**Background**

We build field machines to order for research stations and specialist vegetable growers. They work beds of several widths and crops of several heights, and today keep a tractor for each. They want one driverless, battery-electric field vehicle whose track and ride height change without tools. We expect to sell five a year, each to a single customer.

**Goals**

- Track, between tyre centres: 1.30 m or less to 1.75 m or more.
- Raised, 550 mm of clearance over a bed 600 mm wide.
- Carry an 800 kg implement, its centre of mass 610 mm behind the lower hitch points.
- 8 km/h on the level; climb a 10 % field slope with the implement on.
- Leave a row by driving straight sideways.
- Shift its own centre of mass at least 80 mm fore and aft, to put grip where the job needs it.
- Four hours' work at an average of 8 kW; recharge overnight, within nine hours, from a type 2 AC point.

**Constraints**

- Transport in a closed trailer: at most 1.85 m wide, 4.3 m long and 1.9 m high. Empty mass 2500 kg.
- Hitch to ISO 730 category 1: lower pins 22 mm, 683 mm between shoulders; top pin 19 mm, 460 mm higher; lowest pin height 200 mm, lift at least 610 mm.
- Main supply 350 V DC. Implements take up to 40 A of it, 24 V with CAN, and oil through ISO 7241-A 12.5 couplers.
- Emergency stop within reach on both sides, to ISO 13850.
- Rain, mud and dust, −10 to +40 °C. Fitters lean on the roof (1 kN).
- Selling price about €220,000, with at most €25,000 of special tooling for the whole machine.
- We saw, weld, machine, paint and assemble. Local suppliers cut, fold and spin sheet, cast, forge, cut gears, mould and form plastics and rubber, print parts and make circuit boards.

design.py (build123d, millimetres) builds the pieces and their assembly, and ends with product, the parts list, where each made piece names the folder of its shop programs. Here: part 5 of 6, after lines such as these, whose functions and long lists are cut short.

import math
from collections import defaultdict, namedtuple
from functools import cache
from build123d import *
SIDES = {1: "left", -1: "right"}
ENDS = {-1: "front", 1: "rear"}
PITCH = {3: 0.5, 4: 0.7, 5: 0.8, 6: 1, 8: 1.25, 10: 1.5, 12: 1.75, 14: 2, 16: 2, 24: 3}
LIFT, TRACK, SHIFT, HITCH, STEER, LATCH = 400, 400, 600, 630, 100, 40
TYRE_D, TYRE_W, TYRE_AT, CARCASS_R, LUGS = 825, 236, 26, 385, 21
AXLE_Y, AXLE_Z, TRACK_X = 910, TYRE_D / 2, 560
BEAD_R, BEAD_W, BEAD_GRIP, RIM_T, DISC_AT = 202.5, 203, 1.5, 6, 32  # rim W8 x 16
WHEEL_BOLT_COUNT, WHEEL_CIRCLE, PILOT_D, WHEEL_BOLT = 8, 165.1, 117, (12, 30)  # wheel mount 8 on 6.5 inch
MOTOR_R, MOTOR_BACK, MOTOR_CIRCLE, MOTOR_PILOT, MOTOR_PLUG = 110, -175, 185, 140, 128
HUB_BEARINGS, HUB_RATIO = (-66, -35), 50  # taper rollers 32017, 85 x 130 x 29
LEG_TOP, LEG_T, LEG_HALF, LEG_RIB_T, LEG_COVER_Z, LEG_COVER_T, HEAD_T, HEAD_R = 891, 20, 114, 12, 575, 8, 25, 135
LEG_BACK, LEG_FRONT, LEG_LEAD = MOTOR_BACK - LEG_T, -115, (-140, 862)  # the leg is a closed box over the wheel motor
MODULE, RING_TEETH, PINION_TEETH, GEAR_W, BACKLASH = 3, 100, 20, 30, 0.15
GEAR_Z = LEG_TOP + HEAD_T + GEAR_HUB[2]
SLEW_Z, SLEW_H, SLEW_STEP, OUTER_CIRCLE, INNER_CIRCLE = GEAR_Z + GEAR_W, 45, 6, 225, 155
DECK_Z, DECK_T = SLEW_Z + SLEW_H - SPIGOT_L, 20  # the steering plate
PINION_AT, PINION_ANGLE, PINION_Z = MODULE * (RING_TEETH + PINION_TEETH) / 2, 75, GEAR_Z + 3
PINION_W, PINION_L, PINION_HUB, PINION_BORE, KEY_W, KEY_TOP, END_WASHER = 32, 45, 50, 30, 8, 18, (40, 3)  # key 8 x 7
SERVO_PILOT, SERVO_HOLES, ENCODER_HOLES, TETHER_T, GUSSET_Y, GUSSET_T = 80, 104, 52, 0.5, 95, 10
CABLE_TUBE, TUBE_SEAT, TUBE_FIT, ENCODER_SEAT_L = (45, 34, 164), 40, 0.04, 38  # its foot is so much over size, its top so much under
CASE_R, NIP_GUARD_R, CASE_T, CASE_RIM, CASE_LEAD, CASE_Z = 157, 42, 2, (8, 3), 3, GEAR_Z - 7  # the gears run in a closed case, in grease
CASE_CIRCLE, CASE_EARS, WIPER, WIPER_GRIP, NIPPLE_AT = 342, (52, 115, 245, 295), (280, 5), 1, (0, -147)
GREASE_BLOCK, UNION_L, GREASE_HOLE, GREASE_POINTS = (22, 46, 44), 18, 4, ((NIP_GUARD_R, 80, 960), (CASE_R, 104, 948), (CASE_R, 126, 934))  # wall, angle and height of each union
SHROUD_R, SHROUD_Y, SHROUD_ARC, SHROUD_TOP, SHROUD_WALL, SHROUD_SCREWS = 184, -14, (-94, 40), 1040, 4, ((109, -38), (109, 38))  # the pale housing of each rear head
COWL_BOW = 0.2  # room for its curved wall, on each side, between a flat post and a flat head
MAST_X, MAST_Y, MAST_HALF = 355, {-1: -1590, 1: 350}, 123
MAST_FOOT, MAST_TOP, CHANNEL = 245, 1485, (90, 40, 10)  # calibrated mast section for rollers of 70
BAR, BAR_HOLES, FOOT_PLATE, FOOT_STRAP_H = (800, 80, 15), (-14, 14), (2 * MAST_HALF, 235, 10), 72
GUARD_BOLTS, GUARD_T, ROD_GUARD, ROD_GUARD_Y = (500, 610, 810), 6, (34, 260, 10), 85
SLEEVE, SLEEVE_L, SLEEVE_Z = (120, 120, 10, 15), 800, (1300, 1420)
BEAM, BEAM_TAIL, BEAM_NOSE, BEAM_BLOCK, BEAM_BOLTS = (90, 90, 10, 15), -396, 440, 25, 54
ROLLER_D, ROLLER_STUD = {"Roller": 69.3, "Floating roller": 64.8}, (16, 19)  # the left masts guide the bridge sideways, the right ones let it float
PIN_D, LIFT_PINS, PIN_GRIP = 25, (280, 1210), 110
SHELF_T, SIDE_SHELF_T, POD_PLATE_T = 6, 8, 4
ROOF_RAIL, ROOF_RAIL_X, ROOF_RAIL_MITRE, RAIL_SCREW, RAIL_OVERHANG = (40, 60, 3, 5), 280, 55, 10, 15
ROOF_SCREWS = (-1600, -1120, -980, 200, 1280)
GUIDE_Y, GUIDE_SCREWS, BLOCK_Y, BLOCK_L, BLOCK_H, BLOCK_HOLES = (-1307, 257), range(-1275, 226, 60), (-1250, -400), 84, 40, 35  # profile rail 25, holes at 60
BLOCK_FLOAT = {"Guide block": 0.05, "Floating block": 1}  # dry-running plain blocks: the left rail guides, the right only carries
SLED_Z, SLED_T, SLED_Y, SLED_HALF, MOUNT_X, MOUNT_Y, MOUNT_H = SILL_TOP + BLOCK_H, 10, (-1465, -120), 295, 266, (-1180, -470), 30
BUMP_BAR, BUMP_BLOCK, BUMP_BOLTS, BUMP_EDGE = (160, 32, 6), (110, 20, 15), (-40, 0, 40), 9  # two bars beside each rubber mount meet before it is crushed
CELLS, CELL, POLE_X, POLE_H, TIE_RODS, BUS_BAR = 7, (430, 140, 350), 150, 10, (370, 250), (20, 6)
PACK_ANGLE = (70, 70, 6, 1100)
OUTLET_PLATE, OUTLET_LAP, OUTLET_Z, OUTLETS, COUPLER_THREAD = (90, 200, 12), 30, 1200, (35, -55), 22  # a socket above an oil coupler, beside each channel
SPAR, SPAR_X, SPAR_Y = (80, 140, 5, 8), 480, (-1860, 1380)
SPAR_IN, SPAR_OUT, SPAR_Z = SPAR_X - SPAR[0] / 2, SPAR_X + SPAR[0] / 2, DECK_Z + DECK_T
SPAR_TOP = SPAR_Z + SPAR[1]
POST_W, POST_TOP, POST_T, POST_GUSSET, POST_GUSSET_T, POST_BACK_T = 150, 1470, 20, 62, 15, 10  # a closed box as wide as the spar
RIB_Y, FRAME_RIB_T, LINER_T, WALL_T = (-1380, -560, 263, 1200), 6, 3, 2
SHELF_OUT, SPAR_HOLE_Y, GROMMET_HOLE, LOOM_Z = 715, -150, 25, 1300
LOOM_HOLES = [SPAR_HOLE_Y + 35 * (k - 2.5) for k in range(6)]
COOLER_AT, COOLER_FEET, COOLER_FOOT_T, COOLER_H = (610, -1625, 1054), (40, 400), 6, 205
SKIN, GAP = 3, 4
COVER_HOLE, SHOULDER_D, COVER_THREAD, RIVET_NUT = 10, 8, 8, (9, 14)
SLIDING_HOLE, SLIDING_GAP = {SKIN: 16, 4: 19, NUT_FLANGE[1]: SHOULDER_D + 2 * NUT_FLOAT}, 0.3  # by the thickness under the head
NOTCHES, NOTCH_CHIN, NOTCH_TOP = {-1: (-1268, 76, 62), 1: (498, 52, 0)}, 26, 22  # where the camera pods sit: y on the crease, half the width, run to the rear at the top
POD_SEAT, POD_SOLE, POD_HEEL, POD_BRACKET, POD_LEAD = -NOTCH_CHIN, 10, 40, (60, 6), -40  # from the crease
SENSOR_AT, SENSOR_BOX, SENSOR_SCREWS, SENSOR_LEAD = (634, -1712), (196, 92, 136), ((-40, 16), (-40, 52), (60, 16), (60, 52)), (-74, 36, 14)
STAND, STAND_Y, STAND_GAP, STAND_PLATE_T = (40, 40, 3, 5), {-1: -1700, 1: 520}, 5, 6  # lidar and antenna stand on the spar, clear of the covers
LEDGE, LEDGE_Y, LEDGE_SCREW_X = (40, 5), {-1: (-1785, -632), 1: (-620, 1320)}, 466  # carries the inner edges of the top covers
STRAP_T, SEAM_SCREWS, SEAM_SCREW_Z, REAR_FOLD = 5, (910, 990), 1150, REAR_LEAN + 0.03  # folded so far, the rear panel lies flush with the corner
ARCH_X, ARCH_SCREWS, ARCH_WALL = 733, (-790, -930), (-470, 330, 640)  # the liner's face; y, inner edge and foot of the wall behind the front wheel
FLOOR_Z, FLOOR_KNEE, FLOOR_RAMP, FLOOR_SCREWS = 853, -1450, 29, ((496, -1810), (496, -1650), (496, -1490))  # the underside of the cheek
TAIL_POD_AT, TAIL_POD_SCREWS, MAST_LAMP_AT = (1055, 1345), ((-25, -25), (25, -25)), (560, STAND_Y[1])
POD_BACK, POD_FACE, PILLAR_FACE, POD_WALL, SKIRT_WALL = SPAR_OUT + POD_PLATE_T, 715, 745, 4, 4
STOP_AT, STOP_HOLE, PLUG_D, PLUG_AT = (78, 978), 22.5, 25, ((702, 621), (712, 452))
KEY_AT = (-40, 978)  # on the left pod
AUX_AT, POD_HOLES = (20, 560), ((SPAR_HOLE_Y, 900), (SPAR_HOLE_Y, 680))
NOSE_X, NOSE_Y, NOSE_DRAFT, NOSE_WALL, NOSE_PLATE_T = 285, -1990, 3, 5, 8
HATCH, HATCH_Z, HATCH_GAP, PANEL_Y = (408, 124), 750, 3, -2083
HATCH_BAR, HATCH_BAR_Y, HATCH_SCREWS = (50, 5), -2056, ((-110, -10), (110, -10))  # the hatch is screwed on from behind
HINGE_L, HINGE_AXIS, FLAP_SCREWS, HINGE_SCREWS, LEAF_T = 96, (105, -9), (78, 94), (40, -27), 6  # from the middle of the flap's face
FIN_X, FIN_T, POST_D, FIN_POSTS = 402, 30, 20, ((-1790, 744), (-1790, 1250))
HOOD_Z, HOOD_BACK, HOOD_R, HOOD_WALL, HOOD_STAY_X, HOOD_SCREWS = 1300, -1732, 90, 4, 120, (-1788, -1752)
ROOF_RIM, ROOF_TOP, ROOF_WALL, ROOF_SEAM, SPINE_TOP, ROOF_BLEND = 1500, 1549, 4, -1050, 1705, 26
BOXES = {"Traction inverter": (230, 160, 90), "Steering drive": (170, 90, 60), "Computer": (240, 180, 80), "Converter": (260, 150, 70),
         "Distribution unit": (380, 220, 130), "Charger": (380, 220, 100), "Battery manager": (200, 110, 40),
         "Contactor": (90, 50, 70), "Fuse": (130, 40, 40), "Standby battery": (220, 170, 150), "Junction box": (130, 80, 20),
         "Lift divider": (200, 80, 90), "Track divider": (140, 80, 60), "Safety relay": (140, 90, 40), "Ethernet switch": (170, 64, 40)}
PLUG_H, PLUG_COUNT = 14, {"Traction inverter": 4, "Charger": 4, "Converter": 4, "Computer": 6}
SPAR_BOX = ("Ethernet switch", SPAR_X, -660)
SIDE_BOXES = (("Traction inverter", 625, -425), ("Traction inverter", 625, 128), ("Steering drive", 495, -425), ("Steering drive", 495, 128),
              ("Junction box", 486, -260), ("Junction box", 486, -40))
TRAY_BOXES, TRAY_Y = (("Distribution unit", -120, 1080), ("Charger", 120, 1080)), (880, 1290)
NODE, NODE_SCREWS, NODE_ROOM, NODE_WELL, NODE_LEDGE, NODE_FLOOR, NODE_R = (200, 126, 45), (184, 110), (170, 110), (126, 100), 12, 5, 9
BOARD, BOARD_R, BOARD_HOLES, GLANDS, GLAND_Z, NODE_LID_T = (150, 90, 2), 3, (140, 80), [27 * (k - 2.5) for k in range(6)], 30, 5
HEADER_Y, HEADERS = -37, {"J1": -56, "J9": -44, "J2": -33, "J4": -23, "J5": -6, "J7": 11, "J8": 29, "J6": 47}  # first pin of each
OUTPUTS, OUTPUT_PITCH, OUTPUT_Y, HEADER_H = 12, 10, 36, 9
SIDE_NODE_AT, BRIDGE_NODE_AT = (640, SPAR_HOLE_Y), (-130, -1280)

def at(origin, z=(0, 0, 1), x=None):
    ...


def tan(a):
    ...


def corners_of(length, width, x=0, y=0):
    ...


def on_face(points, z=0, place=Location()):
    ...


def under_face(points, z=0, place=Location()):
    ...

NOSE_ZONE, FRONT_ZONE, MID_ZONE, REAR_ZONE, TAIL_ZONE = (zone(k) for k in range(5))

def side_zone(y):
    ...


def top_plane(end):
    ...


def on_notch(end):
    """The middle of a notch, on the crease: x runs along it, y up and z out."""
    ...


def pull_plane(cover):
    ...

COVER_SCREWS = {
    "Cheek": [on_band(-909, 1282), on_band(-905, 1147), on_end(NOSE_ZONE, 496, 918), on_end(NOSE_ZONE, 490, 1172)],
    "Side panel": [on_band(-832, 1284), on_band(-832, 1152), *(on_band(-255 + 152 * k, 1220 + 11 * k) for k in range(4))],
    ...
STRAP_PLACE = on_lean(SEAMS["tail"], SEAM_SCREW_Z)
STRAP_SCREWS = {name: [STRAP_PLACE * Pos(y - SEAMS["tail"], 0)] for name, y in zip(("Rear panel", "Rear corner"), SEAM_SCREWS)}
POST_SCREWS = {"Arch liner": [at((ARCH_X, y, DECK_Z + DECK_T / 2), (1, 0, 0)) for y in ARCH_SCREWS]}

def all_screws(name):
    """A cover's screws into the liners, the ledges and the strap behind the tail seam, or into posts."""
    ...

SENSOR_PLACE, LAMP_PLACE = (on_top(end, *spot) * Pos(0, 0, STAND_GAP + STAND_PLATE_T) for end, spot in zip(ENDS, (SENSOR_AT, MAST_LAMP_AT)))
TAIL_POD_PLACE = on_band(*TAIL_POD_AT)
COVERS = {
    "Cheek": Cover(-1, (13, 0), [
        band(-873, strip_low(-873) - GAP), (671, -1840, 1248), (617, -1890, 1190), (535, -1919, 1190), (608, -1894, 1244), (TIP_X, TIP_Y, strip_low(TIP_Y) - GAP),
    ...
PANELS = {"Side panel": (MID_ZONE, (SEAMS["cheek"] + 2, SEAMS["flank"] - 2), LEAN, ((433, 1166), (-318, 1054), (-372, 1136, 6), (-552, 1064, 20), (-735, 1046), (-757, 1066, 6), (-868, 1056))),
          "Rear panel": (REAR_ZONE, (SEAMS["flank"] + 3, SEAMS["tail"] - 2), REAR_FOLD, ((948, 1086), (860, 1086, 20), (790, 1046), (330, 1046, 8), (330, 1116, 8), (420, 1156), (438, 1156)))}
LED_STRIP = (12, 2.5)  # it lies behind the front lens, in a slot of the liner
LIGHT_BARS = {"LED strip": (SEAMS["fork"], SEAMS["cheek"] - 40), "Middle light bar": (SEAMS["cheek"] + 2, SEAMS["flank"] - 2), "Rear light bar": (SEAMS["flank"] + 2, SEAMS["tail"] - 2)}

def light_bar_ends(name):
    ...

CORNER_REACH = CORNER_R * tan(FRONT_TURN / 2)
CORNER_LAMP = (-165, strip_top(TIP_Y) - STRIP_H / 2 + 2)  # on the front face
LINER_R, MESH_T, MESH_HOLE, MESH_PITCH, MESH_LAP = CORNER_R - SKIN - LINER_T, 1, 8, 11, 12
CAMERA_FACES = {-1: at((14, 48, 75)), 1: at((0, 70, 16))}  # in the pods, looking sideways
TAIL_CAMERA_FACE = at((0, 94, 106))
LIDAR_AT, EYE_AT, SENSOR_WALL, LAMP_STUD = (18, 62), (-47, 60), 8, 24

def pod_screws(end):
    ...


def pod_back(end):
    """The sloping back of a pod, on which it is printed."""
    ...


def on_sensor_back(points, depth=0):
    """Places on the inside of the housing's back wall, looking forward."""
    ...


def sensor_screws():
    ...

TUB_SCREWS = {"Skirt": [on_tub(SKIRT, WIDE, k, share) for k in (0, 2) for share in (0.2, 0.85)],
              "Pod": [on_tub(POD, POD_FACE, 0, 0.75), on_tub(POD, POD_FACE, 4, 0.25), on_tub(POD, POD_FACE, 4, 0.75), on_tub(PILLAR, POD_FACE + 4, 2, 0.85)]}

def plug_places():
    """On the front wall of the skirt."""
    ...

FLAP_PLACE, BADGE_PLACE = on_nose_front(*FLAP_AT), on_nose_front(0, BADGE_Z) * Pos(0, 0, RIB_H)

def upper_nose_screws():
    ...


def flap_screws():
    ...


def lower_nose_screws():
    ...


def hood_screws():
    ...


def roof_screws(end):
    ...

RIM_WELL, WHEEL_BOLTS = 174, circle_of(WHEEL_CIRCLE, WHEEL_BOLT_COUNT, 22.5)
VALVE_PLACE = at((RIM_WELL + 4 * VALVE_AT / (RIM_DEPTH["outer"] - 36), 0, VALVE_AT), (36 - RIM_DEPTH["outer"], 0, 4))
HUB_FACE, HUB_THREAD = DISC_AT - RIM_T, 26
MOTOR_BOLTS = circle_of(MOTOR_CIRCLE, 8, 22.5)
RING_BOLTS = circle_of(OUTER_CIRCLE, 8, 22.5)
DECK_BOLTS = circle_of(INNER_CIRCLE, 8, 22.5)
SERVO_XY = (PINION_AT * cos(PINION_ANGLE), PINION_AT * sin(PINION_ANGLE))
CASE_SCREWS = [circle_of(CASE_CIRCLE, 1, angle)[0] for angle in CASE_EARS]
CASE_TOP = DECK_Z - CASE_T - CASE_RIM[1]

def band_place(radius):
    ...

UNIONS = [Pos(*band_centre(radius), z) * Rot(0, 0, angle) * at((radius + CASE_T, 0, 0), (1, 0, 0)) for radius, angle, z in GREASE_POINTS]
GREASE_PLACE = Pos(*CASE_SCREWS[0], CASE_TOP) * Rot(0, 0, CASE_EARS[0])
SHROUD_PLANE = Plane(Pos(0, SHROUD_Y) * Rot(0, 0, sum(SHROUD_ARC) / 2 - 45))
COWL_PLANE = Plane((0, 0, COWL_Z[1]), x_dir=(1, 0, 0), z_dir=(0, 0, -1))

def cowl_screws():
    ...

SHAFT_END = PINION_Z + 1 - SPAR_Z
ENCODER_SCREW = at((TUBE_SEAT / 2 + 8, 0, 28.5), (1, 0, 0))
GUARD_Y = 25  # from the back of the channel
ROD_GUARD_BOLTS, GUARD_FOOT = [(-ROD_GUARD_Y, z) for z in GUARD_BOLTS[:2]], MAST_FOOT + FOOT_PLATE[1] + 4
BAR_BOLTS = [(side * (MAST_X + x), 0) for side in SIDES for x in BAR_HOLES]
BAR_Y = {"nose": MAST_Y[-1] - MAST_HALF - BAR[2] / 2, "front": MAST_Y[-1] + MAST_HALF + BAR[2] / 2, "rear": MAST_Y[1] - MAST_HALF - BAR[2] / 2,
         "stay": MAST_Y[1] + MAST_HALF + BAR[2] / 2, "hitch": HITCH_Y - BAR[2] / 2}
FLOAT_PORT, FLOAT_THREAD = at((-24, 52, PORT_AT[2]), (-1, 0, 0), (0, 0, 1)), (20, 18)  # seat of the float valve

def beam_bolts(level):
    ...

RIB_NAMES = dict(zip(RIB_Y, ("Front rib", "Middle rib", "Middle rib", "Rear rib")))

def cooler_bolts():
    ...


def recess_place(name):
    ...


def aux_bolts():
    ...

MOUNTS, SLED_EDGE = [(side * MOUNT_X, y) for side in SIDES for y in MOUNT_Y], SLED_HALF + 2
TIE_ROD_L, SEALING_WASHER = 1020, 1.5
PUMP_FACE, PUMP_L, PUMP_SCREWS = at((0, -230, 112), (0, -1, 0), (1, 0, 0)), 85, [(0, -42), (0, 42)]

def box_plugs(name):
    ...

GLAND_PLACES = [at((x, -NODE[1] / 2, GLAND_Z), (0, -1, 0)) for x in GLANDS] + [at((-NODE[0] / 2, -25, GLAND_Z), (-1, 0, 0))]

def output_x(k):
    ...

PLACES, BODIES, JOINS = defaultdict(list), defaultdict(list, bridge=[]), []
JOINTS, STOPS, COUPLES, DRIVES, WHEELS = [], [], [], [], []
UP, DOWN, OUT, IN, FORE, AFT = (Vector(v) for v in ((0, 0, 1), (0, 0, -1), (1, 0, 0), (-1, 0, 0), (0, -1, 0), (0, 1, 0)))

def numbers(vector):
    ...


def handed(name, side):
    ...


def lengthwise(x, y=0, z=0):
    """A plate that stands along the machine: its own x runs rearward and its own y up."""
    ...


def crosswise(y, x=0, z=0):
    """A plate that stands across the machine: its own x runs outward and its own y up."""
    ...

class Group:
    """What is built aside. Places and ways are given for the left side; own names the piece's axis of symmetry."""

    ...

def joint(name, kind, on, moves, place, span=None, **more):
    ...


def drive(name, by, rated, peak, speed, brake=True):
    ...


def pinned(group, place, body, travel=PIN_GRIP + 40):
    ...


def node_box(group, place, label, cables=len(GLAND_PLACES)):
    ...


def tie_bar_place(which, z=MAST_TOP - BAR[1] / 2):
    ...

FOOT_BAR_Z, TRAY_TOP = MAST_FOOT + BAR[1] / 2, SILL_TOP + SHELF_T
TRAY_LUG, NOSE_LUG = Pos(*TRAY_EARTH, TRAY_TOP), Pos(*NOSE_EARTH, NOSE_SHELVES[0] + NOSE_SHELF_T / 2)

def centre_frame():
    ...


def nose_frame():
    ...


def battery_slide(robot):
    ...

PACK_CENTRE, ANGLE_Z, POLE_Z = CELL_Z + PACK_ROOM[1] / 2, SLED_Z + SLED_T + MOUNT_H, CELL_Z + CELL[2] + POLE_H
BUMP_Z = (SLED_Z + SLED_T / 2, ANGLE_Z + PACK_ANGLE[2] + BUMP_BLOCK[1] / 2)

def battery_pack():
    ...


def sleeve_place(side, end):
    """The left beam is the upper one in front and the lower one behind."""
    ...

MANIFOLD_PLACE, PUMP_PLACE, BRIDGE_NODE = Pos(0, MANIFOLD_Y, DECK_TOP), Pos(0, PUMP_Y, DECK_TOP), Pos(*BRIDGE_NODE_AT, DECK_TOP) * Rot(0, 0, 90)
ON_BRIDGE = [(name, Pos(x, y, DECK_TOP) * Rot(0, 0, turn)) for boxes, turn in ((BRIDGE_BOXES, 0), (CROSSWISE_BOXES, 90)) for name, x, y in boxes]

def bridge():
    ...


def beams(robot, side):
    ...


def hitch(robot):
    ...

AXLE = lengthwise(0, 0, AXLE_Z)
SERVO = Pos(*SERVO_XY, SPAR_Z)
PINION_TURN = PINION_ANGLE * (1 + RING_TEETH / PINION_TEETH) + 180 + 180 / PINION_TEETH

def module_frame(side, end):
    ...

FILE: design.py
def gear_case(module):
    case = module.aside("gear case")
    floor = case.put("Case floor", Pos(0, 0, CASE_Z - CASE_T))
    bands = {radius: case.put(name, band_place(radius), UP * 100, weld=[floor]) for name, radius in (("Case band", CASE_R), ("Nip guard", NIP_GUARD_R))}
    for place, (radius, _, _) in zip(UNIONS, GREASE_POINTS):
        case.put("Hose union", place, Plane(place).z_dir * 60, weld=[bands[radius]])
    case.put("Case rim", Pos(0, 0, CASE_TOP), UP * 30, weld=bands.values())
    case.put("Case wiper", Pos(0, 0, CASE_Z), UP * 100, glue=[floor])
    module.take(case, DOWN * 700)
    module.screws("Screw M6x16", under_face(CASE_SCREWS[1:], CASE_TOP), travel=700)
    module.put("Grease distributor", GREASE_PLACE, DOWN * 10, Plane(GREASE_PLACE).x_dir * 20, DOWN * 700)
    module.screws("Screw M6x60", under_face(CASE_SCREWS[:1], CASE_TOP - GREASE_BLOCK[2]), travel=700)
    module.screws("Grease nipple", on_face([NIPPLE_AT], SPAR_Z), travel=600)


def wheel_module(group, side, end):
    name = f"{ENDS[end]} {SIDES[side]}"
    leg_body, wheel_body, rotor_body, pinion_body = (f"{name} {what}" for what in ("leg", "wheel", "rotor", "pinion"))
    module = Group(name, group.body, frame=module_frame(side, end))
    module.steps = group.steps
    module.put("Case lid", Pos(0, 0, DECK_Z - CASE_T), DOWN * 700)
    module.step([module.copy("Slewing ring inner", Pos(0, 0, SLEW_Z)), module.copy("Slewing ring outer", Pos(0, 0, SLEW_Z), body=leg_body)], DOWN * 700)
    module.screws("Screw M12x55", under_face(DECK_BOLTS, SLEW_Z + SLEW_STEP), travel=700)
    gear = module.put("Ring gear", Pos(0, 0, GEAR_Z), DOWN * 700, body=leg_body)
    module.put("Gear hub", Pos(0, 0, GEAR_Z), DOWN * 700, body=leg_body)
    gear_case(module)
    leg = module.aside("leg", leg_body)
    head = leg.put("Leg head", Pos(0, 0, LEG_TOP + HEAD_T / 2))
    plate = leg.put("Hub plate", AXLE * Pos(0, 0, MOTOR_BACK - LEG_T / 2), DOWN * 60, weld=[head])
    ribs = [leg.put("Leg rib", crosswise(way * (LEG_HALF + LEG_RIB_T / 2)), AFT * way * 60, weld=[head, plate]) for way in (-1, 1)]
    leg.put("Leg back", lengthwise(LEG_FRONT - LEG_COVER_T / 2), OUT * 300, weld=[head, *ribs])
    tube = leg.put("Cable tube", Pos(0, 0, LEG_TOP), UP * 60, press=[head])
    for place in cowl_screws() * (end > 0):
        leg.put("Cowl post", place * Pos(0, 0, -SKIN - COWL_BOW), Plane(place).z_dir * 60, weld=[head])
    module.take(leg, DOWN * 800)
    module.screws("Screw M12x90", under_face(RING_BOLTS, LEG_TOP), travel=700, body=leg_body)
    module.step([module.copy("Encoder", Pos(0, 0, SPAR_Z)), module.copy("Encoder hub", Pos(0, 0, SPAR_Z), body=leg_body)], UP * 600)
    module.screws("Set screw M4x8", [Pos(0, 0, SPAR_Z) * ENCODER_SCREW], UP * 100, travel=30, body=leg_body)
    module.screws("Screw M4x12", on_face([(0, -ENCODER_HOLES), (0, ENCODER_HOLES)], SPAR_Z + TETHER_T), travel=600)
    for z, way in ((LEG_TOP, DOWN), (LEG_TOP + CABLE_TUBE[2], UP)):
        module.put("Tube bush", at((0, 0, z), way), way * 40, body=leg_body, press=[tube])
    servo, turn = module.aside("steering motor"), Rot(0, 0, PINION_TURN)
    pair = servo.step([servo.copy("Steering motor", SERVO), servo.copy("Steering shaft", SERVO * turn, body=pinion_body)])
    seat = Pos(*SERVO_XY, PINION_Z) * turn
    pinion = servo.put("Pinion", seat, DOWN * 80, body=pinion_body)
    servo.put("End washer", seat * Pos(0, 0, -END_WASHER[1]), DOWN * 30, body=pinion_body)
    servo.screws("Pinion screw", under_face([(0, 0)], -END_WASHER[1], seat), body=pinion_body)
    module.take(servo, UP * 700)
    module.screws("Screw M10x30", on_face(corners_of(SERVO_HOLES, SERVO_HOLES), 12, SERVO), travel=600)
    if end > 0:
        module.put("Steering shroud", SHROUD_PLANE.location, OUT * 300)
        module.screws("Screw M6x30", on_face(SHROUD_SCREWS, SHROUD_TOP), travel=600)
        module.put("Leg cowl", COWL_PLANE.location, DOWN * 2, OUT * 300, body=leg_body)
        module.screws(f"Cover screw {SKIN}", [place * Pos(0, 0, COWL_BOW) for place in cowl_screws()], body=leg_body)
    bearings = [AXLE * Pos(0, 0, HUB_BEARINGS[0]), AXLE * Pos(0, 0, HUB_BEARINGS[1] + 29) * Rot(180, 0, 0)]
    stator, rotor, drum = (module.copy(piece, AXLE, body=body) for piece, body in (("Wheel stator", leg_body), ("Wheel rotor", rotor_body), ("Hub drum", wheel_body)))
    module.step([stator, rotor, drum, *(module.copy(piece, AXLE, body=leg_body) for piece in ("Hub spindle", "Wheel brake", "Resolver")),
                 *(module.copy(piece, place, body=body) for place in bearings for piece, body in (("Bearing cone", leg_body), ("Bearing cup", wheel_body)))], OUT * 500)
    module.screws("Screw M12x40", under_face(MOTOR_BOLTS, MOTOR_BACK - LEG_T, AXLE), travel=100, body=leg_body)
    wheel = module.aside("wheel", wheel_body)
    dish = AXLE * Rot(0, 0, 90) * Pos(0, 0, DISC_AT + RIM_T)
    inner = wheel.put("Inner rim", AXLE * Pos(0, 0, DISC_AT - RIM_T) * Rot(180, 0, 0))
    outer = wheel.put("Outer rim", dish, OUT * 150, weld=[inner])
    wheel.put("Tyre valve", dish * VALVE_PLACE, UP * 100, press=[outer])
    tyre = wheel.put("Tyre", AXLE * Pos(0, 0, TYRE_AT) * Rot(90 - 90 * side, 0, 0), OUT * 400, press=[inner, outer])  # levered over the lip, and seated by its air
    module.take(wheel, OUT * 500)
    module.screws("Wheel bolt", on_face(WHEEL_BOLTS, DISC_AT + RIM_T, AXLE), travel=200, body=wheel_body)
    axle = at(module.world(AXLE).position, OUT)
    # The whole range needs the wide track; on the narrowest the controller keeps to 20 degrees, where leg and tyre clear the frame by 25
    joint(f"{name} steering", "hinge", group.body, leg_body, module.world(Pos(0, 0, SLEW_Z)), [-STEER, STEER], after={f"{SIDES[side]} track": TRACK})
    joint(pinion_body, "hinge", group.body, pinion_body, module.world(SERVO))
    joint(wheel_body, "hinge", leg_body, wheel_body, axle)
    joint(rotor_body, "hinge", leg_body, rotor_body, axle)
    COUPLES.append({"follows": pinion_body, "drive": f"{name} steering", "ratio": -RING_TEETH / PINION_TEETH, "between": [pinion, gear]})
    COUPLES.append({"follows": rotor_body, "drive": wheel_body, "ratio": HUB_RATIO, "between": [rotor, drum], "unit": True})
    drive(f"{name} steering", pair, 1000, 1500, 30)
    drive(wheel_body, (stator, rotor), 810, 1900, 396)
    WHEELS.append([wheel_body, tyre])


# ---- Side bodies

SHELF_TOP = SPAR_TOP + SIDE_SHELF_T
SIDE_NODE, AUX_PLACE = Pos(*SIDE_NODE_AT, SHELF_TOP) * Rot(0, 0, -90), at((POD_BACK, *AUX_AT), OUT, DOWN)
STOP_PLACE, KEY_PLACE, SWITCH_PLACE = lengthwise(POD_FACE, *STOP_AT), lengthwise(POD_FACE, *KEY_AT), Pos(*SPAR_BOX[1:], SPAR_TOP)


def in_skin(plane, depth):
    return plane.offset(-depth).location


def sensors(frame):
    head = frame.aside("sensors")
    head.put(handed("sensor housing", frame.side), SENSOR_PLACE, own="x")
    for piece, place in zip(("Lidar", "Front camera"), on_sensor_back((LIDAR_AT, EYE_AT))):
        head.put(piece, SENSOR_PLACE * place, Plane(SENSOR_PLACE * place).z_dir * 300)
    head.screws("Screw M4x16", [SENSOR_PLACE * place * Rot(180, 0, 0) for place in on_sensor_back(sensor_screws(), -SENSOR_WALL)])
    frame.take(head, UP * 100)
    frame.screws("Tapping screw", under_face(SENSOR_SCREWS, -STAND_PLATE_T, SENSOR_PLACE), OUT * 300, travel=30)
    frame.put("Beacon" if frame.side < 0 else "Antenna", LAMP_PLACE, Plane(LAMP_PLACE).z_dir * 60)
    frame.screws("Lock nut M12", under_face([(0, 0)], -STAND_PLATE_T, LAMP_PLACE), OUT * 300, travel=30)

def side_frame(side):
    frame, posts = Group(f"{SIDES[side]} side", f"{SIDES[side]} side", side), []
    spar = frame.put("Spar", at((SPAR_X, 0, SPAR_Z + SPAR[1] / 2), AFT, OUT), own="x")
    for end in ENDS:
        deck = frame.on(1).put("Steering plate", module_frame(side, end) * Pos(0, 0, DECK_Z + DECK_T / 2), DOWN * 60, weld=[spar])
        for place in POST_SCREWS["Arch liner"] * (end < 0):
            frame.put("Liner post", place * Pos(0, 0, -SKIN), OUT * 60, weld=[deck])
        for way in (-1, 1):
            frame.plate("Steering gusset", crosswise(end * AXLE_Y + way * GUSSET_Y, SPAR_OUT, SPAR_Z), UP * 200, weld=[spar, deck])
        frame.plate("Bulkhead", crosswise(MAST_Y[end], SPAR_X, SPAR_Z + SPAR[1] / 2), AFT * (SPAR_Y[end > 0] - MAST_Y[end] + end * 50), weld=[spar])
        posts.append(frame.plate("Post", lengthwise(SPAR_IN + POST_T / 2, MAST_Y[end]), UP * 60, weld=[spar]))
        webs = [frame.plate("Post gusset", crosswise(MAST_Y[end] + way * POST_GUSSET, SPAR_IN + POST_T, SPAR_TOP), OUT * 300, weld=[spar, posts[-1]]) for way in (-1, 1)]
        frame.plate("Post back", lengthwise(SPAR_OUT - POST_BACK_T / 2, MAST_Y[end]), OUT * 300, weld=[spar, *webs])
    ribs = [frame.plate(RIB_NAMES[y], crosswise(y), UP * 400, weld=[spar]) for y in RIB_Y]
    frame.plate("Side shelf", Pos(0, 0, SPAR_TOP + SIDE_SHELF_T / 2), UP * 400, weld=[spar, *ribs[1:3]])
    frame.plate("Cooler shelf", Pos(0, 0, COOLER_AT[2] + COOLER_FOOT_T + SHELF_T / 2), OUT * 200, weld=[spar])
    wall = frame.plate("Pod wall", lengthwise(SPAR_OUT + POD_PLATE_T / 2), DOWN * 300, weld=[spar])
    inner = frame.plate("Inner wall", lengthwise(SPAR_IN - WALL_T / 2), IN * 60, weld=[spar, *posts])
    for end, kind, seat in zip(ENDS, ("Sensor", "Lamp"), (SENSOR_PLACE, LAMP_PLACE)):
        ledge = frame.plate(f"{ENDS[end].title()} ledge", in_skin(top_plane(end), SKIN + LEDGE[1] / 2), UP * 100, weld=[inner])
        stand = frame.put(f"{kind} stand", at((SPAR_OUT - STAND[0] / 2, STAND_Y[end], SPAR_TOP), UP, AFT), UP * 450, weld=[spar, ledge])
        head = frame.plate(f"{kind} plate", seat * Pos(0, 0, -STAND_PLATE_T / 2), UP * 100, weld=[stand])
        for place in under_face([SENSOR_LEAD[:2]] * (kind == "Sensor"), -STAND_PLATE_T, seat):
            frame.put("Grommet", place, Plane(place).z_dir * 40, press=[head])
    depth = SKIN + LINER_T / 2
    middle = frame.plate("Middle liner", in_skin(MID_ZONE, depth), OUT * 60, weld=ribs[1:3])
    grille = frame.aside("grille")
    front = grille.plate(handed("front liner", side), in_skin(FRONT_ZONE, depth), weld=[ribs[0], middle])
    grille.plate(handed("cheek mesh", side), in_skin(FRONT_ZONE, SKIN + LINER_T + MESH_T / 2), (IN + AFT) * 200, weld=[front])
    frame.take(grille, (OUT + FORE) * 300)
    liners = {MID_ZONE: middle, FRONT_ZONE: front, REAR_ZONE: frame.plate("Rear liner", in_skin(REAR_ZONE, depth), OUT * 200, weld=[ribs[3], middle])}
    for end, (y, _, _) in NOTCHES.items():
        frame.plate(f"{ENDS[end].title()} pod bracket", on_notch(end) * Pos(0, POD_SEAT - POD_BRACKET[1] / 2) * Rot(-90, 0, 0), UP * 200, weld=[liners[side_zone(y)]])
    frame.plate("Arch wall", crosswise(ARCH_WALL[0]), IN * 300, weld=[spar, wall])
    for place in (place for places in TUB_SCREWS.values() for place in places):
        frame.put("Tub lug", place * Pos(0, 0, -POD_WALL), OUT * 300, weld=[wall])
    for place in under_face(FLOOR_SCREWS, FLOOR_Z + SKIN):
        frame.put("Floor post", place, DOWN * 200, weld=[spar])
    seats = [(spar, at((SPAR_X, SPAR_HOLE_Y, z), way)) for z, way in ((SPAR_TOP, UP), (SPAR_Z, DOWN))] + [(wall, lengthwise(POD_BACK, *hole)) for hole in POD_HOLES]
    for host, place in seats + [(inner, at((SPAR_IN - WALL_T, y, LOOM_Z), IN)) for y in LOOM_HOLES]:
        frame.put("Grommet", place, Plane(place).z_dir * 40, press=[host])
    for place in (place * Pos(0, 0, -SKIN) for places in COVER_SCREWS.values() for place in places):
        frame.rivet_nuts(liners[side_zone(place.position.Y)], [place])
    for end in ENDS:
        wheel_module(frame, side, end)
    past_ledge = UP * 150, OUT * 45, UP * 350
    for name, x, y in SIDE_BOXES:
        frame.box(name, Pos(x, y, SHELF_TOP), *(past_ledge if x < SPAR_OUT else [UP * 500]))
    frame.box(SPAR_BOX[0], SWITCH_PLACE, *past_ledge)
    node_box(frame, SIDE_NODE, "node box", len(GLAND_PLACES) - (side < 0))
    sensors(frame)
    frame.step([frame.copy(name, Pos(COOLER_AT)) for name in ("Radiator", "Radiator fan")], DOWN * 400)
    frame.screws("Screw M6x12", under_face(cooler_bolts(), COOLER_AT[2]), travel=300)
    frame.plate(handed("cheek floor", side), Pos(0, 0, FLOOR_Z + SKIN / 2), DOWN * 10, OUT * 400)
    frame.cover_screws(SKIN, under_face(FLOOR_SCREWS, FLOOR_Z))
    frame.put("Corner lamp", in_skin(NOSE_ZONE, SKIN + LINER_T) * Pos(*CORNER_LAMP), NOSE_ZONE.z_dir * -20, UP * 400, glue=[liners[FRONT_ZONE]])
    frame.box("Standby battery", AUX_PLACE, OUT * 300, screw="Screw M6x20")
    frame.screws("Lock nut M6", under_face(aux_bolts(), 0, lengthwise(SPAR_OUT)))
    for name, screws in TUB_SCREWS.items():
        tub = frame.aside(name.lower())
        shell = tub.put(handed(name, side), Plane.YZ.location, own="x")
        if name == "Pod":
            tub.step([tub.copy(piece, STOP_PLACE) for piece in ("Stop switch", "Stop knob")], OUT * 100)
            tub.screws("Stop switch nut", under_face([(0, 0)], -POD_WALL, STOP_PLACE), travel=220)
        if name == "Pod" and side > 0:
            tub.put("Key switch", KEY_PLACE, OUT * 100)
            tub.screws("Stop switch nut", under_face([(0, 0)], -POD_WALL, KEY_PLACE), travel=220)
        for place in plug_places() * (name == "Skirt"):
            tub.put("Service plug", place, Plane(place).z_dir * 60, press=[shell])
        frame.take(tub, OUT * 400)
        frame.screws(f"Cover screw {POD_WALL}", screws, OUT * 300, travel=20)
    return frame, liners


def fitted_cover(covers, name, side):
    """A cover with what is fixed to it from inside."""
    group = covers.aside(name.lower())
    cover = group.put(handed(name, side), pull_plane(COVERS[name]).location, own="x")
    if name == "Cheek":
        back_recess(group, "Cheek recess", cover)
    if name == "Rear corner":
        pod = group.put("Tail pod", TAIL_POD_PLACE, Plane(TAIL_POD_PLACE).z_dir * 200, own="x")
        group.screws("Tapping screw", under_face(TAIL_POD_SCREWS, -SKIN, TAIL_POD_PLACE), IN * 300, travel=30)
        group.put("Pod camera", TAIL_POD_PLACE * TAIL_CAMERA_FACE, Plane(TAIL_POD_PLACE).z_dir * 60, glue=[pod])
    return group if len(group.steps) > 1 else cover


def back_recess(group, name, cover):
    group.plate(name, recess_place(name) * Pos(0, 0, -1.5 * SKIN), IN * 60, glue=[cover])


def camera_pods(covers, side):
    for end, name in zip(ENDS, (handed("camera pod", side), "Rear camera pod")):
        group, place = covers.aside(f"{ENDS[end]} camera"), on_notch(end)
        pod = group.put(name, place * pod_back(end).location, own="x")
        group.put("Pod camera", place * CAMERA_FACES[end], Plane(place).z_dir * 60, glue=[pod])
        covers.take(group, (Plane(place).y_dir + Plane(place).z_dir) * 150)
        covers.screws("Screw M6x16", [place * screw for screw in pod_screws(end)], travel=200)


def side_covers(robot, side, liners):
    covers = Group(f"{SIDES[side]} covers", f"{SIDES[side]} side", side)
    covers.steps = robot.steps
    for end in ENDS:
        face, level = lengthwise(SPAR_IN + POST_T, MAST_Y[end]), sleeve_place(side, end).position.Z
        onward = [AFT * 100] * (end < 0) + [UP * 400]
        covers.screws("Screw M16x40", on_face(beam_bolts(level), 0, face), *onward, travel=105)
        covers.screws("Screw M16x70", on_face([(0, level)], 0, face), *onward, travel=135)
    light = covers.aside("light")
    lens = light.plate(handed("fork light", side), in_skin(FRONT_ZONE, SKIN / 2), glue=[liners[FRONT_ZONE]])  # elastic glue, neutral silicone on spacers of 0.6, lets the lens grow; drawn touching
    for name in LIGHT_BARS:
        front, rear = light_bar_ends(name)
        plane = side_zone((front.Y + rear.Y) / 2)
        place = at((front + rear) / 2, plane.z_dir, rear - front)
        if name == "LED strip":
            light.put(name, place * Pos(0, 0, -SKIN - LED_STRIP[1] / 2), IN * 100, glue=[lens])
        else:
            covers.put(name, place * Pos(0, 0, -SKIN / 2), OUT * 100, glue=[liners[plane]])
    covers.take(light, (OUT + FORE) * 100)
    covers.plate(handed("nose light", side), in_skin(NOSE_ZONE, SKIN / 2) * Pos(-CORNER_REACH, 0) * Rot(0, 0, 180), NOSE_ZONE.z_dir * 100, glue=[liners[FRONT_ZONE]])
    for name, (plane, *_) in PANELS.items():
        if name in STRAP_SCREWS:
            covers.plate(handed(name, side), in_skin(plane, SKIN / 2), OUT * 200)
            covers.plate("Seam strap", STRAP_PLACE * Pos(0, 0, -SKIN - STRAP_T / 2), Plane(STRAP_PLACE).x_dir * 200, OUT * 200)
        else:
            panel = covers.aside(name.lower())
            back_recess(panel, "Panel recess", panel.plate(handed(name, side), in_skin(plane, SKIN / 2)))
            covers.take(panel, OUT * 200)
        covers.cover_screws(SKIN, all_screws(name))
    for name, cover in COVERS.items():
        fitted, way = fitted_cover(covers, name, side), (OUT if name in ("Front top", "Tail top") else pull_plane(cover).z_dir) * 500
        covers.take(fitted, way) if isinstance(fitted, Group) else covers.step([fitted], way)
        covers.cover_screws(SKIN, all_screws(name), cover=name)
    camera_pods(covers, side)


# ---- The whole machine

def centre_covers(robot):
    robot.put("Lower nose", Plane.XZ.location, FORE * 500)
    robot.cover_screws(NOSE_WALL, lower_nose_screws())
    hatch, bar = Group("hatch", "centre"), crosswise(HATCH_BAR_Y, z=HATCH_Z)
    skin = hatch.put("Nose hatch", Plane.XZ.location)
    for place in under_face(HATCH_SCREWS, 0, bar):
        hatch.put("Hatch boss", place, AFT * 60, glue=[skin])
    robot.take(hatch, FORE * 200)
    robot.screws("Screw M6x16", under_face(HATCH_SCREWS, -HATCH_BAR[1], bar), UP * 170, FORE * 300, travel=40)
    nose = Group("upper nose", "centre")
    nose.put("Upper nose", Plane.XZ.location)
    nose.put("Badge", BADGE_PLACE, FORE * 40)
    nose.cover_screws(NOSE_WALL, under_face([(0, 0)], -NOSE_WALL, BADGE_PLACE), travel=250)
    robot.take(nose, FORE * 400)
    robot.cover_screws(NOSE_WALL, upper_nose_screws(), travel=150)
    robot.put("Charge flap", FLAP_PLACE, FORE * 100, body="charge flap")
    robot.screws("Flap screw", on_face(flap_screws(), 0, FLAP_PLACE), body="charge flap")
    robot.put("Hood", Plane.XZ.location, (UP + FORE) * 400)
    robot.cover_screws(HOOD_WALL, hood_screws())
    for side in SIDES:
        robot.on(side).plate("Fin", lengthwise(FIN_X + FIN_T / 2), OUT * 100)
        robot.on(side).cover_screws(FIN_T, on_face(FIN_POSTS, FIN_T, lengthwise(FIN_X)))
    for end in ENDS:
        name = f"{ENDS[end].title()} roof"
        robot.put(name, Location(), UP * 300)
        robot.cover_screws(ROOF_WALL, roof_screws(end), cover=name)


def build_up():
    robot = Group("robot", "centre")
    robot.take(centre_frame())
    battery_slide(robot)
    for name, x, y in TRAY_BOXES:
        robot.box(name, Pos(x, y, TRAY_TOP), UP * 1200)
    robot.earth_lug(TRAY_LUG, FORE * 100, UP * 1200)
    robot.take(battery_pack(), UP * 1200)
    for side in SIDES:
        half = robot.on(side)
        half.screws("Bolt M10x20", on_face([(MOUNT_X, y) for y in MOUNT_Y], ANGLE_Z + PACK_ANGLE[2]), OUT * 200, travel=50, body="battery")
        for place in (lengthwise(SLED_EDGE + BUMP_BAR[2] / 2, y, z) * Rot(0, 0, turn) for y in MOUNT_Y for z, turn in zip(BUMP_Z, (0, 180))):
            half.plate("Bump bar", place, OUT * 100, body="battery")
            half.screws("Bolt M6x16", on_face([(x, 0) for x in BUMP_BOLTS], BUMP_BAR[2] / 2, place), body="battery")
    robot.take(bridge(), UP * 1300)
    for side in SIDES:
        half = robot.on(side)
        for y in MAST_Y.values():
            pinned(half, at((MAST_X - PIN_GRIP / 2, y, LIFT_PINS[0]), IN), "centre", 2 * PIN_GRIP)
        guard = lengthwise(MAST_X + (CHANNEL[0] + GUARD_T) / 2, MAST_Y[-1] + MAST_HALF)
        half.plate("Mast guard", guard, OUT * 60)
        half.screws("Bolt M10x16", on_face([(-GUARD_Y, z) for z in GUARD_BOLTS], GUARD_T / 2, guard))
        half.plate("Rod guard", guard * Pos(0, 0, -(GUARD_T + ROD_GUARD[2]) / 2), FORE * 50, OUT * 100)
        half.screws("Bolt M10x16", on_face(ROD_GUARD_BOLTS, GUARD_T / 2, guard))
    for which, way in (("front", -1), ("rear", 1)):
        place = tie_bar_place(which)
        robot.put("Bolted tie bar", place, UP * 300)
        robot.screws("Screw M10x25", (under_face if way < 0 else on_face)(BAR_BOLTS, way * BAR[2] / 2, place), UP * 300, travel=40)
    robot.take(nose_frame(), FORE * 100)
    for z in (FOOT_BAR_Z, MAST_TOP - BAR[1] / 2):
        robot.screws("Screw M10x25", on_face(BAR_BOLTS, BAR[2] / 2, tie_bar_place("nose", z)), travel=450)
    hitch(robot)
    for side in SIDES:
        half = robot.on(side)
        rail = half.put("Roof rail", at((ROOF_RAIL_X, 0, MAST_TOP + ROOF_RAIL[1] / 2), AFT, UP), UP * 300)
        half.rivet_nuts(rail, on_face([(ROOF_RAIL_X, y) for y in ROOF_SCREWS], MAST_TOP + ROOF_RAIL[1]))
        half.screws("Screw M10x25", on_face([(ROOF_RAIL_X, y) for y in BAR_Y.values()], MAST_TOP + ROOF_RAIL[2]), travel=300)
    for side in SIDES:
        beams(robot, side)
    centre_covers(robot)
    for side in SIDES:
        frame, liners = side_frame(side)
        robot.take(frame, OUT * side * 600)
        side_covers(robot, side, liners)
    return robot.steps


def copies(name, piece):
    return [place * piece for place in PLACES[name]]


# ======================================================================= what the pieces are

BLACK, NOSE_GREY, SIDE_GREY, RED, IVORY, PALE = "#141517 paint", "#2c2e31 paint", "#6b6e70 paint", "#b3142c paint", "#e6dfd2 paint", "#b4b2ac paint"
S355 = "structural steel S355"
MADE = {  # material and finish of what isn't black S355
    ("Inner rim", "Outer rim"): (S355, IVORY), ("Ring gear",): ("steel C45", "blackened steel"), ("Pinion", "Short pin"): ("alloy steel 42CrMo4", "blackened steel"),
    ("Wear pad", "Thin wear pad"): ("PA6", "black plastic"), ("Pack gasket",): ("foam", "black rubber"), ("Bus bar",): ("copper", "tin"), ("Node board",): ("FR4", "green"),
    ("Cell strip",): ("rubber EPDM", "black rubber"), ("Lid liner",): ("PC V0", "black plastic"), ("Case wiper",): ("felt", "grey plastic"), ("Gear hub", "Cable tube", "End washer"): (S355, "zinc steel"),
    ("Manifold", "Node case"): ("aluminium 6061-T6", "aluminium"), ("Node lid",): ("aluminium 5052-H32", "aluminium"), ("Badge",): ("aluminium 6061-T6", BLACK),
    ("Upper nose", "Lower nose", "Nose hatch", "Fin", "Arch liner"): ("ABS", NOSE_GREY), ("Hood", "Front roof", "Rear roof", "Rear cap"): ("ABS", BLACK), ("Hatch boss", "Panel recess", "Cheek recess"): ("ABS", "black plastic"),
    ("Charge flap",): ("ASA", NOSE_GREY), ("Steering shroud",): ("ASA", PALE), ("Leg cowl",): ("ABS", PALE), ("Bump bar",): (S355, "zinc steel"), ("Cheek mesh",): ("steel DC01", BLACK),
    ("Cheek", "Rear corner", "Pod", "Skirt"): ("ABS", SIDE_GREY), ("Front top", "Middle top", "Long top", "Tail top"): ("ABS", RED), ("Fork light", "Nose light"): ("acrylic", "#dceaff plastic"),
    ("Side panel", "Rear panel", "Cheek floor"): ("aluminium 5052-H32", SIDE_GREY), ("Tail pod", "Camera pod", "Rear camera pod", "Sensor housing"): ("ASA", "black plastic")}


def thread(size, place, length, male=False, pitch=None):
    """A thread that runs down from a place."""
    return {"male": male, "d": size, "pitch": pitch or PITCH[size], "from": numbers(place.position), "to": numbers((place * Pos(0, 0, -length)).position)}


def threads(size, places, length, male=False, pitch=None):
    return [thread(size, place, length, male, pitch) for place in places]


WHEEL_DRIVE, CAST = "wheel motor 350 V 6 kW with planetary hub 50:1, brake and resolver", "#1c1d20 paint"
SERVO_UNIT, SLEWING = "servo gearmotor 350 V 1 kW, planetary 80:1, brake and encoder", "four-point slewing ring 120 x 255 x 45, sealed"
ENCODER = "hollow-shaft absolute encoder 24 V with CAN, bore 40, set ring and spring tether"
LIFT_RAM, HITCH_RAM, TRACK_RAM = (f"hydraulic cylinder {size}, 160 bar, with load-holding valve and CAN stroke sensor" for size in ("50/30 x 400", "50/30 x 630", "50/25 x 400"))
LEAD, SHIFTER = "lead screw Tr32x6 with keyed end and bronze flange nut with wipers", "servo motor 350 V 750 W with CAN drive, gear 10:1, brake and multi-turn encoder"
BOLT_LOCK, COOLER = "electric linear actuator with locking bolt, stroke 40: geared motor 24 V 15 W 450 rpm, screw Tr8x2, CAN driver and end switches", "radiator with header tank, pressure cap, brushless coolant pump and twin fan 24 V 55 W, with enable input"
STOP_BUTTON, LIGHT = "emergency stop button 22 mm, two positive-opening contacts, with guard and nut", "opal LED light bar 24 V 12 W, self-adhesive"
FLAP_HINGE = "torque hinge 0.6 N m, 90 degrees, with stop"
BOUGHT = {  # name, finish, grams, threads
    "Tyre": ("tyre 9.5-16 R-4, tubeless, 10 ply, 1200 kg at 10 km/h", "black rubber", 27000), "Tyre valve": ("snap-in valve TR413", "black rubber", 12),
    "Hub drum": (WHEEL_DRIVE, "#cfc8bb paint", 19000, threads(WHEEL_BOLT[0], on_face(WHEEL_BOLTS, HUB_FACE), HUB_THREAD)),
    "Hub spindle": (WHEEL_DRIVE, CAST, 6500), "Bearing cone": (WHEEL_DRIVE, "steel", 950), "Bearing cup": (WHEEL_DRIVE, "steel", 400),
    "Wheel stator": (WHEEL_DRIVE, CAST, 16500, threads(12, under_face(MOTOR_BOLTS, MOTOR_BACK), 24)),
    "Wheel rotor": (WHEEL_DRIVE, "steel", 7000), "Wheel brake": (WHEEL_DRIVE, CAST, 2600), "Resolver": (WHEEL_DRIVE, CAST, 300),
    "Slewing ring inner": (SLEWING, "blackened steel", 5200), "Slewing ring outer": (SLEWING, "blackened steel", 5800, threads(12, under_face(RING_BOLTS), 26)),
    "Steering motor": (SERVO_UNIT, CAST, 13500), "Steering shaft": (SERVO_UNIT, "steel", 1000, threads(8, under_face([(0, 0)], SHAFT_END), 20)),
    "Grease nipple": ("grease nipple DIN 71412 A M6", "zinc steel", 2, [thread(6, Location(), 5.5, True)]),
    "Encoder": (ENCODER, "black plastic", 280), "Encoder hub": (ENCODER, "steel", 120, [thread(4, ENCODER_SCREW, 8)]),
    **{name: (f"combined roller {math.ceil(size)} with adjustable side roller and stud M16, sealed", "steel", grams, [thread(ROLLER_STUD[0], Location(), ROLLER_STUD[1], True)])
       for (name, size), grams in zip(ROLLER_D.items(), (850, 750))},
    "Lift barrel": (LIFT_RAM, BLACK, 6500), "Lift rod": (LIFT_RAM, "chrome", 3600), "Hitch barrel": (HITCH_RAM, BLACK, 8200, [thread(FLOAT_THREAD[0], FLOAT_PORT, FLOAT_THREAD[1], False, 1.5)]), "Hitch rod": (HITCH_RAM, "chrome", 5100),
    "Track barrel": (TRACK_RAM, BLACK, 6600), "Track rod": (TRACK_RAM, "chrome", 3500, [thread(16, Pos(0, 0, BEAM_NOSE - BEAM_BLOCK), 30)]),
    "Guide rail": ("profile rail of hard-anodised aluminium, size 25", "aluminium", 2050), "Chain end": ("end link of an energy chain 25 x 38, radius 100, with strain relief", "black plastic", 60),
    **{name: (f"runner block with dry-running polymer liners, size 25, 10 kN, {kind}", "aluminium", 450, threads(6, on_face(corners_of(BLOCK_HOLES, BLOCK_HOLES), BLOCK_H), 10))
       for name, kind in zip(BLOCK_FLOAT, ("adjustable", "floating 1 each way"))},
    "Buffer": ("rubber buffer 16 x 15 with stud M5", "black rubber", 8, [thread(5, Location(), 10, True)]),
    "Isolator": ("rubber-metal mount 50 x 30, M10", "black rubber", 160, [thread(10, Location(), SLED_T, True), thread(10, Pos(0, 0, MOUNT_H), 16)]),
    "Lead screw": (LEAD, "steel", 4600), "Lead nut": (LEAD, "bronze", 850), "Screw support": ("pillow block for lead screws, bore 20, with angular contact pair", "blackened steel", 1200),
    "Shift motor": (SHIFTER, CAST, 8500), "Shift hub": (SHIFTER, "steel", 400), "End switch": ("inductive switch M12 24 V", "chrome", 30, [thread(12, Location(), 45, True, 1)]),
    "End switch nut": ("panel nut M12x1", "chrome", 4, [thread(12, Pos(0, 0, 4), 4, False, 1)]),
    "Cell module": ("lithium-ion module 50 V 125 Ah with cell monitor, thermistors and protection", "#3a3d42 plastic", 44000, threads(8, on_face([(-POLE_X, 0), (POLE_X, 0)], CELL[2] + POLE_H), 14)),
    "Cable lug": ("cable lug 35 mm2 M8", "tin", 25), "Pack socket": ("battery connector 500 V 150 A with gasket, signal pins, interlock and service disconnect", "orange plastic", 350),
    "Charge inlet": ("charging inlet type 2, 32 A", "black plastic", 600), "Latch body": (BOLT_LOCK, CAST, 650), "Latch bolt": (BOLT_LOCK, "chrome", 340),
    "Oil tank": ("hydraulic tank 25 L with return filter and filler, filled", BLACK, 32000), "Gear pump": ("gear pump 15 L/min, 160 bar, with relief valve", "aluminium", 3500),
    "Pump motor": ("pump motor 350 V 5 kW with inverter and CAN", CAST, 34000, threads(8, on_face(PUMP_SCREWS, 0, PUMP_FACE), 20)),
    "Valve": ("proportional valve NG6 4/3, float centre, coils 24 V 0.8 A", CAST, 2000), "Port plug": ("screw plug M16x1.5 with seal", "zinc steel", 25, [thread(16, Location(), 10, True, 1.5)]),
    "Relief valve": ("sandwich relief valve NG6, A and B to T, set to 70 bar", "zinc steel", 1300),
    "Float valve": ("solenoid seat valve 2/2, normally closed, cartridge M20x1.5, coil 24 V 0.8 A", CAST, 350, [thread(FLOAT_THREAD[0], Location(), FLOAT_THREAD[1] - 1, True, 1.5)]),
    "Oil coupler": ("quick coupler ISO 7241-A 12.5, self-sealing, bulkhead M22x1.5", "zinc steel", 300, [thread(COUPLER_THREAD, Location(), 24, True, 1.5)]),
    "Power outlet": ("implement socket 500 V 63 A with earth and interlock, sealed", "orange plastic", 300), "Data outlet": ("implement socket 24 V 5 A with CAN pair, sealed", "black plastic", 150),
    "Grease distributor": ("progressive grease distributor with nipple and three hose unions", "zinc steel", 380), "Hose union": ("weld-on union for hose of 8", "zinc steel", 13),
    "Dowel": ("dowel pin ISO 8734 12 m6 x 40, hardened", "steel", 35), "LED strip": ("LED strip 24 V 12 W, sealed, self-adhesive", "#dceaff plastic", 40),
    "Radiator": (COOLER, "aluminium", 3100), "Radiator fan": (COOLER, "black plastic", 1400),
    **{name: (LIGHT, "#dceaff plastic", round(0.2 * (rear - front))) for name, (front, rear) in LIGHT_BARS.items() if name != "LED strip"}, "Corner lamp": ("LED module 24 V 4 W, self-adhesive", "#dceaff plastic", 35),
    "Pod camera": ("Ethernet camera 2 W, power over Ethernet, sealed", "black plastic", 40), "Lidar": ("solid-state lidar 10 W, power over Ethernet", "black plastic", 750, threads(4, under_face([(-28, 0), (28, 0)]), 10)),
    "Front camera": ("Ethernet camera 4 W, power over Ethernet, sealed", "black plastic", 280, threads(4, under_face([(-14, 0), (14, 0)]), 10)),
    "Beacon": ("LED beacon 24 V 6 W on a stud M12", "#c9ccd0 plastic", 260, [thread(12, Location(), LAMP_STUD, True)]), "Antenna": ("GNSS and radio antenna with twin coax lead, on a stud M12", "black plastic", 300, [thread(12, Location(), LAMP_STUD, True)]),
    "Service plug": ("blanking grommet 25", "black rubber", 8), "Grommet": ("cable grommet 25/18", "black rubber", 4), "Stop knob": (STOP_BUTTON, "red plastic", 15),
    "Stop switch": (STOP_BUTTON, "black plastic", 90, [thread(22, Location(), 18, True, 1)]), "Stop switch nut": ("panel nut M22x1", "black plastic", 4, [thread(22, Pos(0, 0, 6), 6, False, 1)]),
    "Key switch": ("key switch 22 mm, 24 V 4 A, sealed", "black plastic", 70, [thread(22, Location(), 18, True, 1)]),
    "Safety relay": ("safety relay 24 V 10 A for two dual-channel buttons, force-guided contacts, self-monitoring, sealed", "yellow plastic", 500),
    "Ethernet switch": ("gigabit Ethernet switch 24 V 30 W with seven M12 ports, power over Ethernet", "aluminium", 600),
    "Traction inverter": ("traction inverter 350 V 45 A, CAN, safe torque off, brake output, liquid-cooled", "aluminium", 3800),
    "Steering drive": ("servo drive 350 V 10 A, CAN, safe torque off, brake output", "aluminium", 1100), "Computer": ("vehicle computer 24 V 60 W with two CAN and two Ethernet ports, GNSS receiver, inertial unit and radio", CAST, 3200),
    "Converter": ("battery-charging converter 350 V to 24 V 1.5 kW, set to float, with three fuses on its output bar", "aluminium", 3500), "Distribution unit": ("distribution unit 350 V 150 A with fuses, precharge, outlet contactor, insulation monitor, CAN and six sensor inputs", "aluminium", 9000),
    "Charger": ("charger 6.6 kW, 350 V, with CAN", "aluminium", 9500), "Battery manager": ("battery management unit 24 V 5 W with CAN", "black plastic", 600),
    "Contactor": ("contactor 500 V 200 A, coil 24 V 6 W", "black plastic", 450), "Fuse": ("fuse 500 V 150 A in its holder", "white plastic", 250),
    "Junction box": ("junction box 24 V 10 A with CAN pair and nine M12 sockets", "black plastic", 250), "Standby battery": ("sealed lead battery 24 V 15 Ah with fuse 10 A and low-voltage cut-off", "black plastic", 10500),
    "Lift divider": ("gear flow divider, four sections, with phasing reliefs and return gallery", "aluminium", 5500),
    "Track divider": ("gear flow divider, two sections, with phasing reliefs and return gallery", "aluminium", 2600),
    "Hinge base": (FLAP_HINGE, "blackened steel", 60), "Hinge leaf": (FLAP_HINGE, "blackened steel", 70, threads(4, on_face(flap_screws(), -NOSE_WALL), LEAF_T)),
    "Rivet nut": ("blind rivet nut M6, flush", "zinc steel", 4, [thread(6, Location(), RIVET_NUT[1])]), "Tube bush": ("cable bush 34/26", "black rubber", 6),
    "Node seal": ("O-ring of silicone 40 Shore, cord 2, 566 round", "red rubber", 2), "Sealing washer": ("bonded sealing washer for M10", "zinc steel", 2),
    "Pack vent": ("membrane vent M12 with burst disc and seal", "steel", 15, [thread(12, Location(), 8, True, 1.5)]), "Earth lug": ("earth lug 6 mm2 M6, toothed", "tin", 5),
    **{f"Cover screw {shoulder}": (f"shoulder screw M6, shoulder 8 x {shoulder}, flanged button head, locking patch", "blackened steel", round(4.5 + 0.4 * shoulder),
                                   [thread(6, Pos(0, 0, -shoulder), COVER_THREAD, True)]) for shoulder in (SKIN, ROOF_WALL, NOSE_WALL, FIN_T)},
    **{f"Sliding screw {thickness}": (f"shoulder screw M6, shoulder 8 x {thickness + SLIDING_GAP}, flanged button head {hole + 7}, locking patch", "blackened steel", round(7 + 0.4 * thickness),
                                      [thread(6, Pos(0, 0, -thickness - SLIDING_GAP), COVER_THREAD, True)]) for thickness, hole in SLIDING_HOLE.items()}}
STANDARD = {"Screw": "ISO4762", "Bolt": "ISO4017", "Set screw": "ISO4026", "Dome nut": "DIN1587", "Lock nut": "ISO7040"}  # screws without a lock nut are set in thread locker
NAMED = {"Flap screw": "ISO7380 M4x10", "Pinion screw": "ISO7380 M8x20", "Tapping screw": "TAPPING 4.8x16", "Wheel bolt": "ISO4017 M12x30", "Cable gland": "GLAND M16", "Tie rod": f"ROD M10x{TIE_ROD_L}"}
SCREW_FINISH = {"Flap screw": "blackened steel", "Wheel bolt": IVORY}


def piece(name):
    kind, _, size = name.rpartition(" ")
    if name in BOUGHT:
        return dict(zip(("bought", "finish", "grams", "threads"), BOUGHT[name]))
    if name in NAMED or kind in STANDARD and size[0] == "M":
        return {"bought": NAMED.get(name) or f"{STANDARD[kind]} {size}", **({"finish": SCREW_FINISH[name]} if name in SCREW_FINISH else {})}
    plain = name.removeprefix("Left ").removeprefix("Right ").capitalize()
    material, finish = next((both for names, both in MADE.items() if plain in names), (S355, BLACK))
    return {"folder": name.lower().replace(" ", "_"), "material": material, "finish": finish}


# ======================================================================= cables and hoses

CABLES = []
POWER, SIGNAL, DATA, HOSE, CONDUIT, EARTH = "orange rubber", "black rubber", "blue rubber", "black rubber", "black plastic", "green rubber"  # their ties, plugs and hose fittings are left out
UNDER_BRIDGE, LOOM = SLEEVE_Z[0] - SLEEVE[0] / 2 - 20, (526, 1274)
BEHIND_CHAIN, BESIDE_CHAIN = 1000, -225  # y of the cables that cross behind the energy chain's reach, and x of the hoses that hang beside it


def on_side(side, *route):
    """A route of the left side, or its mirror image."""
    return [item if isinstance(item, str) else Vector(side * Vector(item).X, Vector(item).Y, Vector(item).Z) for item in route]


def rounded(diameter, *route):
    """Body, point and way along the corners of a route, which are rounded; a body's name says what carries the corners after it."""
    corners, body = [], None
    for item in route:
        if isinstance(item, str):
            body = item
        else:
            corners.append((body, Vector(item)))
    through = [(*corners[0], corners[1][1] - corners[0][1])]
    for (_, before), (body, corner), (_, after) in zip(corners, corners[1:], corners[2:]):
        come, go = corner - before, after - corner
        reach = min(max(4 * diameter * tan(come.get_angle(go) / 2), diameter), 0.48 * come.length, 0.48 * go.length)
        through += [(body, corner - come.normalized() * reach, come), (body, corner + go.normalized() * reach, go)]
    return through + [(*corners[-1], corners[-1][1] - corners[-2][1])]


def lay(diameter, finish, through):
    CABLES.append({"d": diameter, "finish": finish, "through": [[body, [round(v, 1) for v in point], numbers(way.normalized())] for body, point, way in through]})


def cable(diameter, finish, *route):
    lay(diameter, finish, rounded(diameter, *route))


def out_of(place, length):
    """The first two corners of a cable that leaves a place along its z."""
    return [place.position, (place * Pos(0, 0, length)).position]


def into(place, length):
    return out_of(place, length)[::-1]


def inward(place, depth, reach):
    """The last two corners of a cable that ends so deep behind a place."""
    return [(place * Pos(0, 0, -reach)).position, (place * Pos(0, 0, -depth)).position]

def plugs(name, place):
    return on_face(box_plugs(name), BOXES[name][2] + PLUG_H, place)


def from_node(place, k, reach=60):
    """From the board, out through a gland."""
    gland = place * GLAND_PLACES[k]
    return [(gland * Pos(0, 0, -10 - 7 * (k == len(GLANDS)))).position, (gland * Pos(0, 0, reach)).position]


def on_bridge(name):
    return [plugs(name, place) for other, place in ON_BRIDGE if other == name]


HEADER_PINS = {  # pitch, diameter of the cores, and what each carries
    "J1": (5.08, 3, ("VIN", "GND")), "J9": (3.96, 2.4, ("BAT", "GND")), "J2": (2.5, 1.5, ("KEY_FEED", "KEY")), "J6": (3.96, 2.4, ("AUX", "GND", "SAFE")),
    **dict.fromkeys(("J4", "J5"), (2.5, 1.5, ("KEY", "SAFE_LINK", "CANH", "CANL", "GND"))),
    "J7": (3.96, 2.4, ("BRANCH1", "CANH", "CANL", "GND")), "J8": (3.96, 2.4, ("BRANCH2", "CANH", "CANL", "GND"))}
# The headers and outputs of each cable, gland by gland
BRIDGE_CORES = {"trunk": ("J8", 9, 10, 11, 12), "supply": ("J1",), "left link": ("J4",), "right link": ("J5",), "computer": ("J7",), "valves": range(1, 9), "safety relay": ("J6",)}
SIDE_CORES = {"rear box": ("J8", 1, 2), "supply": ("J1",), "Ethernet switch": ("J6",), "battery": ("J9",), "link": ("J4",), "front box": ("J7", 3, 4, 5), "key switch": ("J2",)}


def bridge_node(name, reach=60):
    return from_node(BRIDGE_NODE, list(BRIDGE_CORES).index(name), reach)


def side_node(name, reach):
    return from_node(SIDE_NODE, list(SIDE_CORES).index(name), reach)


def node_wires(body, place, cores):
    """Inside a node the cores of each gland's cable fan out to their headers and outputs."""
    for gland, ends in enumerate(cores):
        start, outside = from_node(place, gland)
        for end in ends:
            pitch, diameter, nets = HEADER_PINS.get(end, (4, 1.8, ("SAFE", "DRAIN")))
            first, y = (HEADERS[end], HEADER_Y) if end in HEADERS else (output_x(end) - 2, OUTPUT_Y)
            for k in range(len(nets)):
                plug = place * Pos(first + pitch * k, y, NODE_LEDGE + BOARD[2] + HEADER_H)
                cable(diameter, "grey plastic", body, start, start + (start - outside).normalized() * 6 + UP * 4, *into(plug, 15))
